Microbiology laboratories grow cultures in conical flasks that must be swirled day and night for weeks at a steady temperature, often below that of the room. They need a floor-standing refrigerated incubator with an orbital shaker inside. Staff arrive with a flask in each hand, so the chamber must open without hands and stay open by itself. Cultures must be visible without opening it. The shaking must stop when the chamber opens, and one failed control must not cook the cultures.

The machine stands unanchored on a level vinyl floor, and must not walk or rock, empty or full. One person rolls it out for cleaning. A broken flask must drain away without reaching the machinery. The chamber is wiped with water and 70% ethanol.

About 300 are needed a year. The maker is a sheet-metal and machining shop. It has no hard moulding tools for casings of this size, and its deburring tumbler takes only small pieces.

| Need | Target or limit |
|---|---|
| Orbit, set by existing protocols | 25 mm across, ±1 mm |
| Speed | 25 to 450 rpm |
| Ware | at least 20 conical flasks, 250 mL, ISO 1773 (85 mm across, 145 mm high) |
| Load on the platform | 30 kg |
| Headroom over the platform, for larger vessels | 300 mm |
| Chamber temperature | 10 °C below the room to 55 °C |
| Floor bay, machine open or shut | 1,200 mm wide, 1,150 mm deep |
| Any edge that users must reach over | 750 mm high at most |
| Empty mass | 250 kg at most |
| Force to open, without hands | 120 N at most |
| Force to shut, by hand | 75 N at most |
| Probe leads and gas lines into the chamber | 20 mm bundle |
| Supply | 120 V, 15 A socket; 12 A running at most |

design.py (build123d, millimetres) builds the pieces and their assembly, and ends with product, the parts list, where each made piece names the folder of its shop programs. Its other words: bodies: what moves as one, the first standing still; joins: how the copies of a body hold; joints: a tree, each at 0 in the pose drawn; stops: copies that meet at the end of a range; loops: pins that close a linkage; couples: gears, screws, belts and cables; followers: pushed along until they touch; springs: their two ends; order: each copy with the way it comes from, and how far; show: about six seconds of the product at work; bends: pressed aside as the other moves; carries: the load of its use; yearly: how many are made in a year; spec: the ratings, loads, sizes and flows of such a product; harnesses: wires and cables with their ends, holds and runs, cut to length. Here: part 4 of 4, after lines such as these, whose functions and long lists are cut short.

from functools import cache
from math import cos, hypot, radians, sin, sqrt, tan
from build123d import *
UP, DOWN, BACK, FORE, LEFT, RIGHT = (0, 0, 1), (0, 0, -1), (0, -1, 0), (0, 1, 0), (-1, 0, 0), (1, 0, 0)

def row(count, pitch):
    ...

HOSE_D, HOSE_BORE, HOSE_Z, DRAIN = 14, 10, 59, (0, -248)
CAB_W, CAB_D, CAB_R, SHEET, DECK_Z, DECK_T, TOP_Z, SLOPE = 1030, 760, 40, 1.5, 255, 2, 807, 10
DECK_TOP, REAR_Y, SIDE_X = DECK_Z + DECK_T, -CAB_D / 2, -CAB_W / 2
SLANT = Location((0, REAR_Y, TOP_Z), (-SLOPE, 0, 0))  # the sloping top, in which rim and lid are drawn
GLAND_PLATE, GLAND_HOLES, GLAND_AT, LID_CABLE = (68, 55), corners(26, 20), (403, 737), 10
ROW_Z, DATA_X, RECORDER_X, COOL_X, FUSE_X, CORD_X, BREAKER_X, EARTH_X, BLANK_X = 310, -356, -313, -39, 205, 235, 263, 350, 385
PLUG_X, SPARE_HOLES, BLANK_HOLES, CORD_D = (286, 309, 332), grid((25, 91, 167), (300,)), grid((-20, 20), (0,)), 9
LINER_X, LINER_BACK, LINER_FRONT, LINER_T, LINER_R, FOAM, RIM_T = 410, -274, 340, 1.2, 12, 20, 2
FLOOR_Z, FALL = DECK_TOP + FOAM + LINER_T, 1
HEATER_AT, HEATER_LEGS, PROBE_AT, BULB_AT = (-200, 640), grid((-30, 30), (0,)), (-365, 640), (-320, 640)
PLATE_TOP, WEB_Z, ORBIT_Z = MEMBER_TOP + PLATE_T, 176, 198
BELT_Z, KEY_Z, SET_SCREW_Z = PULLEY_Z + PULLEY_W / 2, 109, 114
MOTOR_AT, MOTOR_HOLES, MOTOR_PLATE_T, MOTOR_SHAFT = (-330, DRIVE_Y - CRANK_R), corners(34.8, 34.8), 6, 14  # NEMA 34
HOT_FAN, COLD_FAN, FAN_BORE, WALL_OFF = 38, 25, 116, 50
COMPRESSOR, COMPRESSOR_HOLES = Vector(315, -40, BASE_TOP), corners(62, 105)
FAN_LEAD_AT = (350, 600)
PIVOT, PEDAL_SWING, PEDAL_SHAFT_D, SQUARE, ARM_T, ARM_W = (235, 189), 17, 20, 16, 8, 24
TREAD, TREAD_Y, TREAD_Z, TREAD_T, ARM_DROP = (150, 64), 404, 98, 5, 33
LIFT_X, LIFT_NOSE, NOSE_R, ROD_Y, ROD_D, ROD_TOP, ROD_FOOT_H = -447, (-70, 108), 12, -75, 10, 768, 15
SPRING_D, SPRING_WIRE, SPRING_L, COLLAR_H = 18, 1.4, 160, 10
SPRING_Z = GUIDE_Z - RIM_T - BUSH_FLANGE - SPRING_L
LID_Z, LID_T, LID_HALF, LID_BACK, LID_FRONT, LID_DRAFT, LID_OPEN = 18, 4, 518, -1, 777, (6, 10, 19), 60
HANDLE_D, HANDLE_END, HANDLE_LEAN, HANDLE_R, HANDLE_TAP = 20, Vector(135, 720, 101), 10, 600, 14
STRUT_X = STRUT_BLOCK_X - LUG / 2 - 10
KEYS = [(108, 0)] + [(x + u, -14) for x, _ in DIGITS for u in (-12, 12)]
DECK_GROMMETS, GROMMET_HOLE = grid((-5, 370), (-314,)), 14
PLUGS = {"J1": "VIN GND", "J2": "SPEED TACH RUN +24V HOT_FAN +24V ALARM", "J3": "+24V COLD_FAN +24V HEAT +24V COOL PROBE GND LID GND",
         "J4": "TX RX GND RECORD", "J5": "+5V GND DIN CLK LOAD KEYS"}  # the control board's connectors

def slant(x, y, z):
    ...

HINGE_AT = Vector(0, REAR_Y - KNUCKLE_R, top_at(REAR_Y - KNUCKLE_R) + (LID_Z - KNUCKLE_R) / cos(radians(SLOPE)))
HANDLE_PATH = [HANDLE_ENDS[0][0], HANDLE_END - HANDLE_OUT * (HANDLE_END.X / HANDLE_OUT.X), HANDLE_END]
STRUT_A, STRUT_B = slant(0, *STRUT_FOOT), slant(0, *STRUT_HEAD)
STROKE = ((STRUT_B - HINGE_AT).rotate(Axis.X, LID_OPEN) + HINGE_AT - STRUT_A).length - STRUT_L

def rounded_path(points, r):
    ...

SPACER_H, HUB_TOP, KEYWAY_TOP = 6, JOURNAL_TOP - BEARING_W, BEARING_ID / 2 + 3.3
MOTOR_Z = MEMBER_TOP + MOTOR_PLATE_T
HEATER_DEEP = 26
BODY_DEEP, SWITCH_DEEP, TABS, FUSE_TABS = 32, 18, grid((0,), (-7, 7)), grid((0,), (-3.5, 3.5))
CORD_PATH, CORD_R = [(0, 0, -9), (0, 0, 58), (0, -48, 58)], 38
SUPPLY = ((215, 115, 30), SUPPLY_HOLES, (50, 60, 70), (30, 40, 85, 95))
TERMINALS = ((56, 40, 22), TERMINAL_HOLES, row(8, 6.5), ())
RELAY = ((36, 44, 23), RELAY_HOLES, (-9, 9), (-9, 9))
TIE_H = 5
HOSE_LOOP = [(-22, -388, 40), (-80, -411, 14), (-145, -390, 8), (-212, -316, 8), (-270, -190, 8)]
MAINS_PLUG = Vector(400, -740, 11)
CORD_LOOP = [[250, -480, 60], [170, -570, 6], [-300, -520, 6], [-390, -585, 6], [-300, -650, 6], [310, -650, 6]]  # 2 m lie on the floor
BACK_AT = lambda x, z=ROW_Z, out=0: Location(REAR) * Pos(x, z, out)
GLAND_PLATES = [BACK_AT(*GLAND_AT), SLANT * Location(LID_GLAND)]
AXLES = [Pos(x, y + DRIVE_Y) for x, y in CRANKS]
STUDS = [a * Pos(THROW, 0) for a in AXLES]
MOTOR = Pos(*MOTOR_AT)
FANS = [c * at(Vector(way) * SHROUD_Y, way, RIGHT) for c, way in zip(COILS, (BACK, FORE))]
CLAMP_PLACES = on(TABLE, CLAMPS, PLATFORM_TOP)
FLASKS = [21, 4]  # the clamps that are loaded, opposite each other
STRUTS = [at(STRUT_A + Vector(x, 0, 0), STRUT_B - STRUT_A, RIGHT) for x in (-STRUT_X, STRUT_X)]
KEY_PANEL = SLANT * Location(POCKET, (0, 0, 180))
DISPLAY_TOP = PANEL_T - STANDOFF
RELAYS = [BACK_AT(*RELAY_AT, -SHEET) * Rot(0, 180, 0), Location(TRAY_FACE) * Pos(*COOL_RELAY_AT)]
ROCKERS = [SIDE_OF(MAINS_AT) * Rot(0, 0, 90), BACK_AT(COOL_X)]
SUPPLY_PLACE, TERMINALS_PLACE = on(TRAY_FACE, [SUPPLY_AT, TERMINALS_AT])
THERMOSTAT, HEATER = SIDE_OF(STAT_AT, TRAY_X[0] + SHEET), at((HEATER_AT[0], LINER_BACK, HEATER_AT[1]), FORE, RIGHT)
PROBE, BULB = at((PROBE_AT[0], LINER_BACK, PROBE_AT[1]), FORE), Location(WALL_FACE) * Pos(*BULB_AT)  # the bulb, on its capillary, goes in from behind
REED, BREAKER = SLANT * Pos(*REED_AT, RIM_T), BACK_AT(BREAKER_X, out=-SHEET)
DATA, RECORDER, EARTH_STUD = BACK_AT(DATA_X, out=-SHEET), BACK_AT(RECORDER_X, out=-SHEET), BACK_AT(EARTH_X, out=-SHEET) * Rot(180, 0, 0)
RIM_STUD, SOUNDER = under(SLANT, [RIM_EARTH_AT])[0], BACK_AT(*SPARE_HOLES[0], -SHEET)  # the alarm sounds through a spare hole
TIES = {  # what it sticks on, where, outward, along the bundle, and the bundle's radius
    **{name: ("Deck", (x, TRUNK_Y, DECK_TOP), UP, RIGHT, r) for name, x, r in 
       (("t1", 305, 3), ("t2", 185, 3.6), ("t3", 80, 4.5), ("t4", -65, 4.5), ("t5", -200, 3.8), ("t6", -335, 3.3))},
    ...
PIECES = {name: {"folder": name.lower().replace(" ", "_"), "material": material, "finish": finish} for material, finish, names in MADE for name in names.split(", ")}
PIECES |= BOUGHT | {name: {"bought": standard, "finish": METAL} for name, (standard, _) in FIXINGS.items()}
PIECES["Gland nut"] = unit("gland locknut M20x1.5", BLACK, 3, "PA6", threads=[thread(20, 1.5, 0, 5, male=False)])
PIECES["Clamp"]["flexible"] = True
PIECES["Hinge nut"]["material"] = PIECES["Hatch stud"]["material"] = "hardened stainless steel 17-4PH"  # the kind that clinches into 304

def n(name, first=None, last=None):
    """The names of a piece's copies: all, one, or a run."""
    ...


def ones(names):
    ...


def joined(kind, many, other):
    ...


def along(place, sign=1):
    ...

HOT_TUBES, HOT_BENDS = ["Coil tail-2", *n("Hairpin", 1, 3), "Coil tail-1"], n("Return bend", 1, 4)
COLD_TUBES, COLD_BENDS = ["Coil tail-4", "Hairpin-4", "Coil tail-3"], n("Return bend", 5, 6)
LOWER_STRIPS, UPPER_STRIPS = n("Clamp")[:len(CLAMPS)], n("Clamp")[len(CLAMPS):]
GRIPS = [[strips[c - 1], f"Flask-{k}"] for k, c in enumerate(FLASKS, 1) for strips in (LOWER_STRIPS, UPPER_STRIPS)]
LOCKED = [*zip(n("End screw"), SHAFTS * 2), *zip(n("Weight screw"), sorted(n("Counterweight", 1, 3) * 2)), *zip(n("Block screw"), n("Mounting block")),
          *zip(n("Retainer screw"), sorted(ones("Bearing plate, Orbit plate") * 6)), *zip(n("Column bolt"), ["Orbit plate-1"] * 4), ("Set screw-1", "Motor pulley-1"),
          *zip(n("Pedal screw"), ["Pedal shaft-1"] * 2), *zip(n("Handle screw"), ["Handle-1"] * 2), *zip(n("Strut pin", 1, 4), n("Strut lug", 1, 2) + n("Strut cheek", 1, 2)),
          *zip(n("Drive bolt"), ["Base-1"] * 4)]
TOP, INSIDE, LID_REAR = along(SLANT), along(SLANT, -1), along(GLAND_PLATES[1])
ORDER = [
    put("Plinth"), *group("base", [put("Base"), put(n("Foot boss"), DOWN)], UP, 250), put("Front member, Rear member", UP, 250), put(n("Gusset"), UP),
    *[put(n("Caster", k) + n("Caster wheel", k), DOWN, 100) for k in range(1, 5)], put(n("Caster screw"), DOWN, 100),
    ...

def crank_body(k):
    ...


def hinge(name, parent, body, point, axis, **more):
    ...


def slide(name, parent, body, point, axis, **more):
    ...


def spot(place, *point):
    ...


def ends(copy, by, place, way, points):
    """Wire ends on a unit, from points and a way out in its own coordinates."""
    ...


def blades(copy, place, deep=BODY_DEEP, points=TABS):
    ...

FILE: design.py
def terminals(copy, place, module, side, ways=slice(None)):
    (_, y, z), _, below, above = module
    return ends(copy, "spade 6.3" if module is RELAY else "ferrule", place, (0, side, 0), [(u, side * y / 2, z / 2) for u in (above if side > 0 else below)[ways]])


def leads(copy, place, point, way, count=2, by="lead"):
    return ends(copy, by, place, way, [Vector(point) + Vector(way).cross(Vector(UP if way[2] == 0 else FORE)) * u for u in row(count, 2.6)])


def plug(ref):
    return {"board": "Control board-1", "ref": ref}


def ties(names):
    return {name: {"tie": f"Tie mount-{k}", "at": list(Vector(point) + Vector(out) * (TIE_H + r)), "along": list(way)}
            for k, (name, (_, point, out, way, r)) in enumerate(TIES.items(), 1) if name in names.split()}


def gland(copy, place):
    return {"by": copy, "at": spot(place, 0, 0, 8), "along": list(along(place))}


def through(k, way):
    return [[*DECK_GROMMETS[k], DECK_Z + way * z] for z in (-20, 0, 20)]


def bundle(*via, cover="ties"):
    return {"via": list(via), "cover": cover}


LIVE, NEUTRAL, EARTH, SIGNAL = "AWG18 black", "AWG18 white", "AWG16 green-yellow", "AWG22 "
LAID, THREADED, CORD_GLAND = "Gland screw-1", {"fitted_in_place": True}, BACK_AT(CORD_X)
GUARD = rounded_path(CORD_PATH, CORD_R)
HARNESSES = [
    {"name": "Mains cord", "after": LAID,
     "ends": {"plug": {"on": "Mains plug-1", "drawn": "Mains plug-1", "by": "mould", "at": list(MAINS_PLUG), "out": list(FORE)},
              "cord": {"by": "strip", "at": [CORD_X, REAR_Y + 26, ROW_Z], "along": list(FORE)} | THREADED,
              "earth": {"on": "Earth screw-1", "by": "ring M4", "at": spot(EARTH_STUD, 0, 0, 3.7), "out": list(UP), "row": list(FORE)} | THREADED,
              "fuse": blades("Fuse holder-1", BACK_AT(FUSE_X), points=FUSE_TABS[1:]) | THREADED, "block": terminals("Terminal block-1", TERMINALS_PLACE, TERMINALS, -1, slice(7, 8)) | THREADED},
     "holds": {"gland": gland("Cord gland-1", CORD_GLAND), "tip": {"by": "Cord gland-1", "at": spot(CORD_GLAND, *GUARD @ 0.97), "along": list(UP)},
               "y": {"at": [CORD_X, -330, 335], "along": list(UP)}},
     "runs": [["plug", 1880, *CORD_LOOP[::-1], "tip", 78.7, *[spot(CORD_GLAND, *GUARD @ (k / 10)) for k in range(8, 2, -1)], "gland", 34, "cord"],
              ["cord", 38, "y"], ["y", 45, "fuse"], ["y", 185, [320, -345, 370], "earth"], bundle("y", 175, [140, -325, 350], "block", cover="sleeve")],
     "cables": [{"kind": "3x1.5 mains cord", "d": CORD_D, "from": "plug", "to": "cord", "cores": [["L", "1", "1", "black", 9], ["N", "2", "2", "white", 9], ["PE", "3", "3", "green-yellow"]]}],
     "wires": [["L", "cord.1", "fuse.1", "1.5 mm2 black", 9], ["N", "cord.2", "block.1", "1.5 mm2 white", 9], ["PE", "cord.3", "earth.1", "1.5 mm2 green-yellow"]]},
    {"name": "Chamber earth", "after": "Earth nut-3",
     "ends": {"earth": {"on": "Earth screw-1", "by": "ring M4", "at": spot(EARTH_STUD, 0, 0, 9.2), "out": list(RIGHT), "row": list(FORE)},
              "rim": {"on": "Rim earth screw-1", "by": "ring M4", "at": spot(RIM_STUD, 0, 0, 3.7), "out": list(RIGHT), "row": list(INSIDE)}},
     "holds": ties("w5"), "runs": [["earth", 290, "w5", 290, "rim"]], "wires": [["PE", "earth.1", "rim.1", EARTH]]},

    {"name": "Mains", "after": "Earth nut-3",
     "ends": {"earth": {"on": "Earth screw-1", "by": "ring M4", "at": spot(EARTH_STUD, 0, 0, 8.1), "out": list(DOWN), "row": list(FORE)},
              "fuse": blades("Fuse holder-1", BACK_AT(FUSE_X), points=FUSE_TABS[:1]), "breaker": blades("Breaker-1", BREAKER), "stat": blades("Thermostat-1", THERMOSTAT),
              "main": blades("Switch-1", ROCKERS[0], SWITCH_DEEP), "cool": blades("Switch-2", ROCKERS[1], SWITCH_DEEP), "heater": blades("Heater-1", HEATER, HEATER_DEEP, HEATER_LEGS),
              "block": terminals("Terminal block-1", TERMINALS_PLACE, TERMINALS, -1, slice(7)), "supply": terminals("Power supply-1", SUPPLY_PLACE, SUPPLY, -1),
              "k1": terminals("Relay-1", RELAYS[0], RELAY, -1), "k2": terminals("Relay-2", RELAYS[1], RELAY, -1),
              "pump": leads("Compressor-1", Pos(COMPRESSOR), (0, -120, 60), BACK, 3)},
     "holds": ties("t1 t2 t3 t4 t5 t6 p1 p2 w1"),
     "runs": [["t2", 68, "fuse"], ["t1", 90, "breaker"], ["t1", 70, "earth"], bundle("t1", 335, *through(1, -1), "pump", cover="sleeve"),
              ["t1", 122, "t2"], bundle("t2", 107, "t3", cover="sleeve"), ["t3", 147, "t4", 137, "t5", 137, "t6", 150, "p1", 152, "p2", 155, "w1", 165, "main"],
              ["t3", 130, "block"], ["t3", 260, [105, -350, 400], "k2"], ["t4", 75, "cool"], ["t5", 100, "supply"], ["p2", 105, "stat"], ["w1", 115, "k1"],
              bundle("p2", 295, [-300, -345, 640], "heater", cover="sleeve")],
     "wires": [["L fused", "fuse.1", "main.1", "1.5 mm2 black", 9], ["L on", "main.2", "block.1", "1.5 mm2 black", 9],
               ["L on", "block.2", "supply.1", LIVE, 2], ["N", "block.5", "supply.2", NEUTRAL, 2], ["PE", "earth.1", "supply.3", EARTH],
               ["L on", "block.3", "k1.1", LIVE, 4.2], ["L heat", "k1.2", "stat.1", LIVE, 4.2], ["L heater", "stat.2", "heater.1", LIVE, 4.2], ["N", "block.6", "heater.2", NEUTRAL, 4.2],
               ["L on", "block.4", "breaker.1", LIVE, 2.8], ["L breaker", "breaker.2", "cool.1", LIVE, 2.8], ["L cool", "cool.2", "k2.1", LIVE, 2.8],
               ["L compressor", "k2.2", "pump.1", LIVE, 2.8], ["N", "block.7", "pump.2", NEUTRAL, 2.8], ["PE", "earth.1", "pump.3", EARTH]]},
    {"name": "Board supply", "after": "Module screw-1", "ends": {"board": plug("J1"), "supply": terminals("Power supply-1", SUPPLY_PLACE, SUPPLY, 1, slice(2))},
     "runs": [["board", 65, "supply"]], "wires": [["VIN", "supply.1", "board.1", "AWG20 red", 0.7], ["GND", "supply.2", "board.2", "AWG20 black", 0.7]]},
    {"name": "Drive", "after": LAID,
     "ends": {"board": plug("J2") | THREADED, "supply": terminals("Power supply-1", SUPPLY_PLACE, SUPPLY, 1, slice(2, 4)),
              "motor": leads("Motor-1", MOTOR, (0, -40, MOTOR_Z + 70), BACK, 5), "fan": leads("Condenser fan-1", FANS[0], (-38, 55, HOT_FAN), UP),
              "sounder": leads("Sounder-1", SOUNDER, (0, 0, -10), DOWN, by="solder")},
     "holds": {"y": {"at": [DECK_GROMMETS[0][0], -295, 220], "along": list(RIGHT)}, **ties("p3 u1 u2 u3 u4 u5")},
     "runs": [["board", 150, "p3"], ["supply", 100, "p3"], ["p3", 205, "sounder"], bundle("p3", 255, *through(0, -1), "y", 80, "u1", 215, "u2", 185, "motor", cover="spiral"),
              ["y", 90, "u3", 235, "u4", 220, "u5", 125, "fan"]],
     "wires": [["VIN", "supply.1", "motor.1", "AWG18 red", 6.3], ["GND", "supply.2", "motor.2", "AWG18 black", 6.3],
               ["SPEED", "board.1", "motor.3", SIGNAL + "blue", 0.01], ["TACH", "board.2", "motor.4", SIGNAL + "yellow", 0.01], ["RUN", "board.3", "motor.5", SIGNAL + "white", 0.01],
               ["+24V", "board.4", "fan.1", SIGNAL + "red", 0.3], ["HOT_FAN", "board.5", "fan.2", SIGNAL + "black", 0.3],
               ["+24V", "board.6", "sounder.1", SIGNAL + "red", 0.01], ["ALARM", "board.7", "sounder.2", SIGNAL + "black", 0.01]]},
    {"name": "Chamber", "after": "Evaporator screw-1",
     "ends": {"board": plug("J3"), "fan": leads("Fan-1", FANS[1], (60, -35, 12), RIGHT, by="solder"), "k1": terminals("Relay-1", RELAYS[0], RELAY, 1), "k2": terminals("Relay-2", RELAYS[1], RELAY, 1),
              "probe": leads("Probe-1", PROBE, (0, 0, -14), DOWN), "reed": leads("Lid switch-1", REED, (0, 0, -14), DOWN)},
     "holds": ties("w2 w3 w4"),
     "runs": [bundle("board", 170, "w2", 225, "w3", 295, "w4"), ["w2", 175, "k1"], ["w3", 235, "k2"], ["board", 235, [-320, -325, 680], "probe"], ["w4", 310, [440, -340, 690], "reed"],
              ["w4", 370, *[[FAN_LEAD_AT[0], LINER_BACK + y, FAN_LEAD_AT[1]] for y in (-35, 0, 15, 75)], "fan"]],
     "wires": [[net, f"board.{k + 1}", f"{unit}.{k % 2 + 1}", SIGNAL + ("red", "black")[k % 2], amps]
               for k, net in enumerate(PLUGS["J3"].split()) for unit, amps in [(("fan", 0.17), ("k1", 0.01), ("k2", 0.01), ("probe", 0.01), ("reed", 0.01))[k // 2]]]},
    {"name": "Sockets", "after": LAID,
     "ends": {"board": plug("J4"), "data": leads("Data socket-1", DATA, (0, 0, -9), DOWN, 5, "solder"), "recorder": leads("Recorder socket-1", RECORDER, (0, 0, -15), DOWN, 2, "solder")},
     "holds": {"y": {"at": [DATA_X, -350, 370], "along": list(UP)}, **ties("p5")}, "runs": [["board", 85, "p5", 119, "y", 75, "data"], ["y", 90, "recorder"]],
     "wires": [["TX", "board.1", "data.2", "AWG24 blue", 0.01], ["RX", "board.2", "data.3", "AWG24 yellow", 0.01], ["GND", "board.3", "data.5", "AWG24 black", 0.01],
               ["RECORD", "board.4", "recorder.1", "AWG24 white", 0.01], ["GND", "board.3", "recorder.2", "AWG24 black", 0.01]]},
    {"name": "Thermostat capillary", "after": LAID,
     "ends": {"bulb": leads("Thermostat bulb-1", BULB, (0, 0, 16), UP, 1), "stat": leads("Thermostat-1", THERMOSTAT, (0, 20, -16), FORE, 1)},
     "runs": [["bulb", 192, [-390, -320, 660], "stat"]], "cables": [{"kind": "capillary hose 2x1", "d": 2, "from": "bulb", "to": "stat"}]},
    {"name": "Lid cable", "after": "Lid gland nut-1",
     "ends": {"board": plug("J5") | {"after": LAID} | THREADED, "display": {"board": "Display board-1", "ref": "J1"} | THREADED},
     "holds": {"low": gland("Gland-1", GLAND_PLATES[0]) | {"after": LAID}, "high": gland("Gland-2", GLAND_PLATES[1]), "p4": ties("p4")["p4"] | {"after": LAID}},
     "runs": [["board", 208, "p4", 505, [330, -320, 730], "low", 320, [GLAND_AT[0], -490, 830], "high", 745, list(slant(380, 200, 110)), list(slant(300, 520, 110)), "display"]],
     "cables": [{"kind": "6x0.34 flexible control cable", "d": LID_CABLE, "from": "board", "to": "display",
                 "cores": [[net, str(k), str(k), colour, 0.3 if k < 3 else 0.01] for k, (net, colour) in enumerate(zip(PLUGS["J5"].split(), "red black white green blue yellow".split()), 1)]}]},
]

def act(name, joint, start, end, grip, point, by, curve, **more):
    return {"act": name, "joint": joint, "from": start, "to": end, "grip": grip, "at": point, "by": by, "curve": curve, "source": "worked", **more}


GRASP, GAS_SPRINGS = spot(SLANT, *rounded_path(HANDLE_PATH, HANDLE_R) @ 0.5), n("Strut tube", 1, 2)
START_KEY, HELD_FLASK = (KEY_PANEL * Pos(*KEYS[0], 4.2)).position, CLAMP_PLACES[FLASKS[0] - 1].position
PEDAL_LIFT = 17  # the lid's angle with the pedal down
ROD_LIFT = Vector(0, LIFT_NOSE[0] - PIVOT[0], LIFT_NOSE[1] - PIVOT[1]).rotate(Axis.X, -PEDAL_SWING).Z + PIVOT[1] - LIFT_NOSE[1]

product = {
    "name": "Floor refrigerated incubator orbital shaker",
    "yearly": 300,
    "pieces": PIECES,
    "bodies": {
        "frame": ["Plinth-1"],
        "crank": crank_body(1) + ones("Pulley, Spacer, Key"), "idler 1": crank_body(2), "idler 2": crank_body(3),
        "rotor": ones("Motor shaft, Motor pulley, Set screw"),
        "table": ones("Orbit plate, Column, Boot, Boot clip, Carrier, Platform") + n("Outer ring", 4, 6) + n("Retainer", 2) + n("Retainer screw", 7, 12) + n("Flask", 2) +
        [c for name in ("Column bolt", "Mounting block", "Block screw", "Platform screw", "Clamp", "Clamp pad", "Clamp screw", "Girdle spring") for c in n(name)],
        "flask": ["Flask-1"],
        "lid": ones("Lid shell, Window, Handle, Lid frame, Lid liner, Inner pane, Gasket, Magnet, Lid leaf, Key panel, Overlay, Display board") +
        n("Handle washer") + n("Handle screw") + n("Strut cheek", 1, 2) + n("Lid liner screw") + n("Strut pin", 3, 4) + n("Hinge nut", 8, 14) + n("Hinge screw", 8, 14) + n("Standoff", 7, 12) +
        n("Board screw", 7, 12) + n("Key seal") + n("Key switch") + n("Key cap", 2, len(KEYS)) + n("Gland plate", 2) + n("Gland", 2) + n("Gland nut", 2) + n("Lid gland screw") + n("Lid gland nut"),
        **{f"strut {part} {k}": n(f"Strut {part}", k) for k in (1, 2) for part in ("rod", "tube")},
        "pedal": ones("Pedal shaft, Pedal arm, Tread, Lift arm") + n("Pedal washer") + n("Pedal screw"),
        "rod": ones("Push rod, Rod foot, Rod collar") + n("Set screw", 2),
        "rocker": ["Rocker-1"], "cooling rocker": ["Rocker-2"], "start key": ["Key cap-1"],
    },
    "joins": [
        *joined("weld", ["Base-1", *n("Gusset")], "Plinth-1"), *joined("weld", ones("Front member, Rear member") + n("Foot boss"), "Base-1"),  # MIG
        *joined("weld", ones("Deck, Rod guide"), "Cabinet-1"), *joined("weld", ones("Liner side, Liner port side, Drain, Rim"), "Liner-1"),  # TIG, tight all round in the liner
        *joined("weld", ones("Liner side, Liner port side"), "Rim-1"), *joined("weld", n("Hatch bar"), "Liner-1"), ["Upstand-1", "Hatch cover-1", "weld"],
        *joined("weld", n("Strut cheek", 1, 2), "Lid frame-1"),
        *joined("weld", n("Strut pad", 1, 2), "Cabinet-1"), *joined("weld", n("Strut block", 1, 2), n("Strut pad", 1, 2)),
        *joined("weld", ones("Hood, Tread"), ones("Side panel, Pedal arm")),
        *joined("press", HOT_TUBES, "Fin pack-1"), *joined("press", COLD_TUBES, "Evaporator fin pack-1"),  # expanded
        *joined("solder", HOT_TUBES, "Shroud-1"), *joined("solder", COLD_TUBES, "Evaporator shroud-1"), *joined("solder", ["Suction line-1", *n("Capillary bracket", 1, 2)], "Capillary-1"),
        *joined("solder", HOT_BENDS * 2, HOT_TUBES[:-1] + HOT_TUBES[1:]), *joined("solder", COLD_BENDS * 2, COLD_TUBES[:-1] + COLD_TUBES[1:]),  # torch brazed
        *joined("solder", ones("Discharge line, Drier, Suction line, Reducer"), n("Coil tail", 1, 4)),
        *joined("solder", ones("Discharge line, Suction line"), "Compressor-1"), *joined("solder", ones("Drier, Reducer"), "Capillary-1"),
        *joined("solder", n("Key switch"), "Display board-1"),
        *joined("press", n("Outer ring", 1, 3), "Bearing plate-1"), *joined("press", n("Outer ring", 4, 6), "Orbit plate-1"),
        *joined("press", n("Hatch stud"), sorted(n("Hatch bar") * 4)), *joined("press", n("Pedal bush", 1, 2), n("Pedal bracket", 1, 2)),
        *joined("press", n("Tray nut"), "Deck-1"), *joined("press", n("Hinge nut", 1, 7), "Rim-1"), *joined("press", n("Hinge nut", 8, 14), "Lid frame-1"),
        *joined("press", n("Standoff", 1, 6), "Tray-1"), *joined("press", n("Standoff", 7, 12), "Key panel-1"),
        *joined("press", ones("Rod foot, Stopper, Hose, Boot"), ones("Push rod, Port, Drain, Column")), *joined("clamp", ones("Hose clip, Boot clip"), ones("Hose, Boot")),
        *joined("snap", n("Hole plug", 1, 4) + n("Switch", 1, 2), "Cabinet-1"),
        *joined("snap", n("Rod bush", 1, 2) + ["Wall grommet-1"], ones("Deck, Rod guide, Liner")),
        *joined("glue", ones("Lagging, Deck sealant, Hatch foam, Rod wiper"), ones("Rear foam, Deck, Hatch cover, Rim")),
        *joined("press", n("Bush plug"), "Rear foam-1"), *joined("glue", n("Key seal"), "Key panel-1"),
        *joined("glue", n("Sealant", 1, 2), "Liner-1"), *joined("snap", n("Deck grommet", 1, 2), "Deck-1"),
        *joined("glue", n("Sole"), n("Foot")), *joined("glue", n("Clamp pad"), UPPER_STRIPS), *joined("glue", n("Tie mount"), [carrier + "-1" for carrier, *_ in TIES.values()]),
        *joined("glue", ones("Floor foam, Rear foam, Front foam"), "Liner-1"), *joined("glue", ones("Side foam, Port foam"), ones("Liner side, Liner port side")),
        *joined("glue", ones("Port, Sounder, Trim, Inner pane, Overlay"), ones("Cabinet, Cabinet, Rim, Lid liner, Key panel")), ["Port-1", "Liner port side-1", "glue"],
        *joined("glue", ones("Window, Key panel, Lid frame"), "Lid shell-1"), *joined("glue", ones("Gasket, Magnet"), "Lid frame-1"),  # elastic adhesive
        *[[*pair, "clamp"] for pair in GRIPS[2:]], *joined("clamp", n("Girdle spring"), UPPER_STRIPS),
        *joined("glue", *map(list, zip(*LOCKED))),  # medium thread locker, which a key undoes
    ],
    "joints": [
        hinge("motor", "frame", "rotor", (*MOTOR_AT, BELT_Z), UP),
        hinge("crank", "frame", "crank", AXLES[0].position + (0, 0, HUB_TOP), UP),
        hinge("orbit", "crank", "table", STUDS[0].position + (0, 0, ORBIT_Z), UP),
        *[hinge(f"idler {k}", "frame", f"idler {k}", AXLES[k].position + (0, 0, HUB_TOP), UP) for k in (1, 2)],
        hinge("lid", "frame", "lid", HINGE_AT, RIGHT, range=[0, LID_OPEN], holds_by=["Strut rod-1", "Strut tube-1"]),  # under 8 degrees its weight shuts it, over that both gas springs lift it
        *[hinge(f"strut swing {k}", "frame", f"strut rod {k}", q.position, RIGHT) for k, q in enumerate(STRUTS, 1)],
        *[slide(f"strut {k}", f"strut rod {k}", f"strut tube {k}", q.position, along(q), range=[0, STROKE]) for k, q in enumerate(STRUTS, 1)],
        hinge("pedal", "frame", "pedal", (LIFT_X / 2, *PIVOT), LEFT, range=[0, PEDAL_SWING], after={"lid": PEDAL_LIFT}, holds_by="hand"),  # it springs back; it is the rod that lifts the lid so far
        slide("rod", "frame", "rod", (LIFT_X, ROD_Y, DECK_Z), UP, range=[0, ROD_LIFT]),
        slide("flask", "table", "flask", HELD_FLASK, UP, range=[0, 70], loose=True, after={"lid": LID_OPEN}),
        *[hinge(name, "frame", body, q.position, along(q * Rot(90, 0, 0), -1), range=[0, 16], holds_by=n("Rocker", k) + n("Switch", k))
          for k, (name, body, q) in enumerate(zip(("mains", "cooling"), ("rocker", "cooling rocker"), ROCKERS), 1)],
        slide("start", "lid", "start key", START_KEY, INSIDE, range=[0, 0.3]),
    ],
    "loops": [*[{"between": ["table", f"idler {k}"], "at": list(STUDS[k].position + (0, 0, ORBIT_Z)), "axis": list(UP)} for k in (1, 2)],
              *[{"between": ["lid", f"strut tube {k}"], "at": list(STRUT_B + (s * STRUT_X, 0, 0)), "axis": list(RIGHT)} for k, s in ((1, -1), (2, 1))]],
    "couples": [{"follows": "crank", "drive": "motor", "between": ["Pulley-1", "Motor pulley-1"], "belt": "Belt-1"}],
    "followers": [{"joint": "rod", "between": ["Rod foot-1", "Lift arm-1"], "toward": -1}],
    "stops": [{"joint": "lid", "at": 0, "between": ["Gasket-1", "Rim-1"]}, {"joint": "lid", "at": LID_OPEN, "between": ["Strut rod-1", "Strut tube-1"]},
              *[{"joint": "pedal", "at": a, "between": ["Pedal arm-1", "Plinth-1"]} for a in (0, PEDAL_SWING)]],
    "springs": [{"copy": "Return spring-1", "from": ["rod", [LIFT_X, ROD_Y, SPRING_Z]], "to": ["frame", [LIFT_X, ROD_Y, SPRING_Z + SPRING_L]]}],
    "bends": GRIPS + [[f"Girdle spring-{c}", f"Flask-{k}"] for k, c in enumerate(FLASKS, 1)] + [["Rod wiper-1", "Push rod-1"], ["Key seal-1", "Key cap-1"]],
    "harnesses": HARNESSES,
    "carries": [{"on": ["Platform-1"], "newtons": 334}],
    "spec": {
        "size": [1041, None, 1041], "grams": 220000, "volts": 120, "watts": 1000, "rpm": 500, "range_c": [4, 60], "hot": {"Heater-1": 180},  # it cools to 15 under the room
        "wetted": ones("Flask, Liner, Liner side, Liner port side, Baffle, Platform, Boot, Hatch cover, Hatch seal, Upstand, Drain, Hose"), "meets": ["water", "ethanol"],  # all but the flask only by spills
        "mates": [],  # the clamps take a conical flask to ISO 1773, and no other face takes ware
        "work": [{"drive": "pedal", "by": "foot", "out": "rod", "travel": round(ROD_LIFT), "newtons": 42}],
        "loads": [{"on": "Platform-1", "newtons": 1200, "way": list(RIGHT)}, {"on": "Tread-1", "newtons": 800, "way": list(DOWN)},  # 34 kg at 500 rpm; a person's weight
                  {"on": "Strut block-1", "newtons": 620, "way": list(TOP)}],  # 200 N on the open lid
        "flows": [{"of": "water", "in": [*DRAIN, FLOOR_Z - 5], "out": list(Vector(HOSE_LOOP[-1]) + (1, -4, 0)), "bore": 6}],
        "acts": [
            act("switch on", "mains", 0, 16, "Rocker-1", spot(ROCKERS[0], 10, 0, 6.7), ["the switch's snap action"], [[0, 0], [6, 5], [9, -2], [16, 0]]),
            act("press pedal", "pedal", 0, PEDAL_SWING, "Tread-1", [0, TREAD_Y, TREAD_Z + TREAD_T], ["Return spring-1", "the lid's weight"], [[0, 20], [0.5, 22], [0.8, 88], [8, 43], [17, 67]]),
            act("lift lid", "lid", 0, LID_OPEN, "Handle-1", GRASP, GAS_SPRINGS, [[0, 5], [0.5, 17], [8, 0], [17, -17], [40, -44], [60, -56]]),
            act("spring clamp", "flask", 0, 70, "Flask-1", list(HELD_FLASK + (0, 0, 135)), [*GRIPS[:2], f"Girdle spring-{FLASKS[0]}"], [[0, 19], [20, 36], [27, 8], [35, -4], [48, 1], [70, 1]], hold="Platform-1"),
            act("shut lid", "lid", LID_OPEN, 0, "Handle-1", GRASP, GAS_SPRINGS, [[60, 56], [40, 44], [17, 17], [8, 0], [0.5, -17], [0, -5]]),
            act("key press", "start", 0, 0.3, "Key cap-1", spot(KEY_PANEL, *KEYS[0], DISPLAY_TOP + 14.2), ["the switch's snap dome"], [[0, 0], [0.15, 2.5], [0.25, 1.3], [0.3, 3]])]},
    "order": ORDER,
    "show": [{"move": {"mains": 16}, "seconds": 0.3}, {"move": {"pedal": PEDAL_SWING, "lid": PEDAL_LIFT}, "seconds": 0.6}, {"move": {"pedal": 0, "lid": LID_OPEN}, "seconds": 1.2},
             {"move": {"motor": 5760}, "seconds": 3, "steady": True}, {"move": {"lid": 0}, "seconds": 1.2}],
}
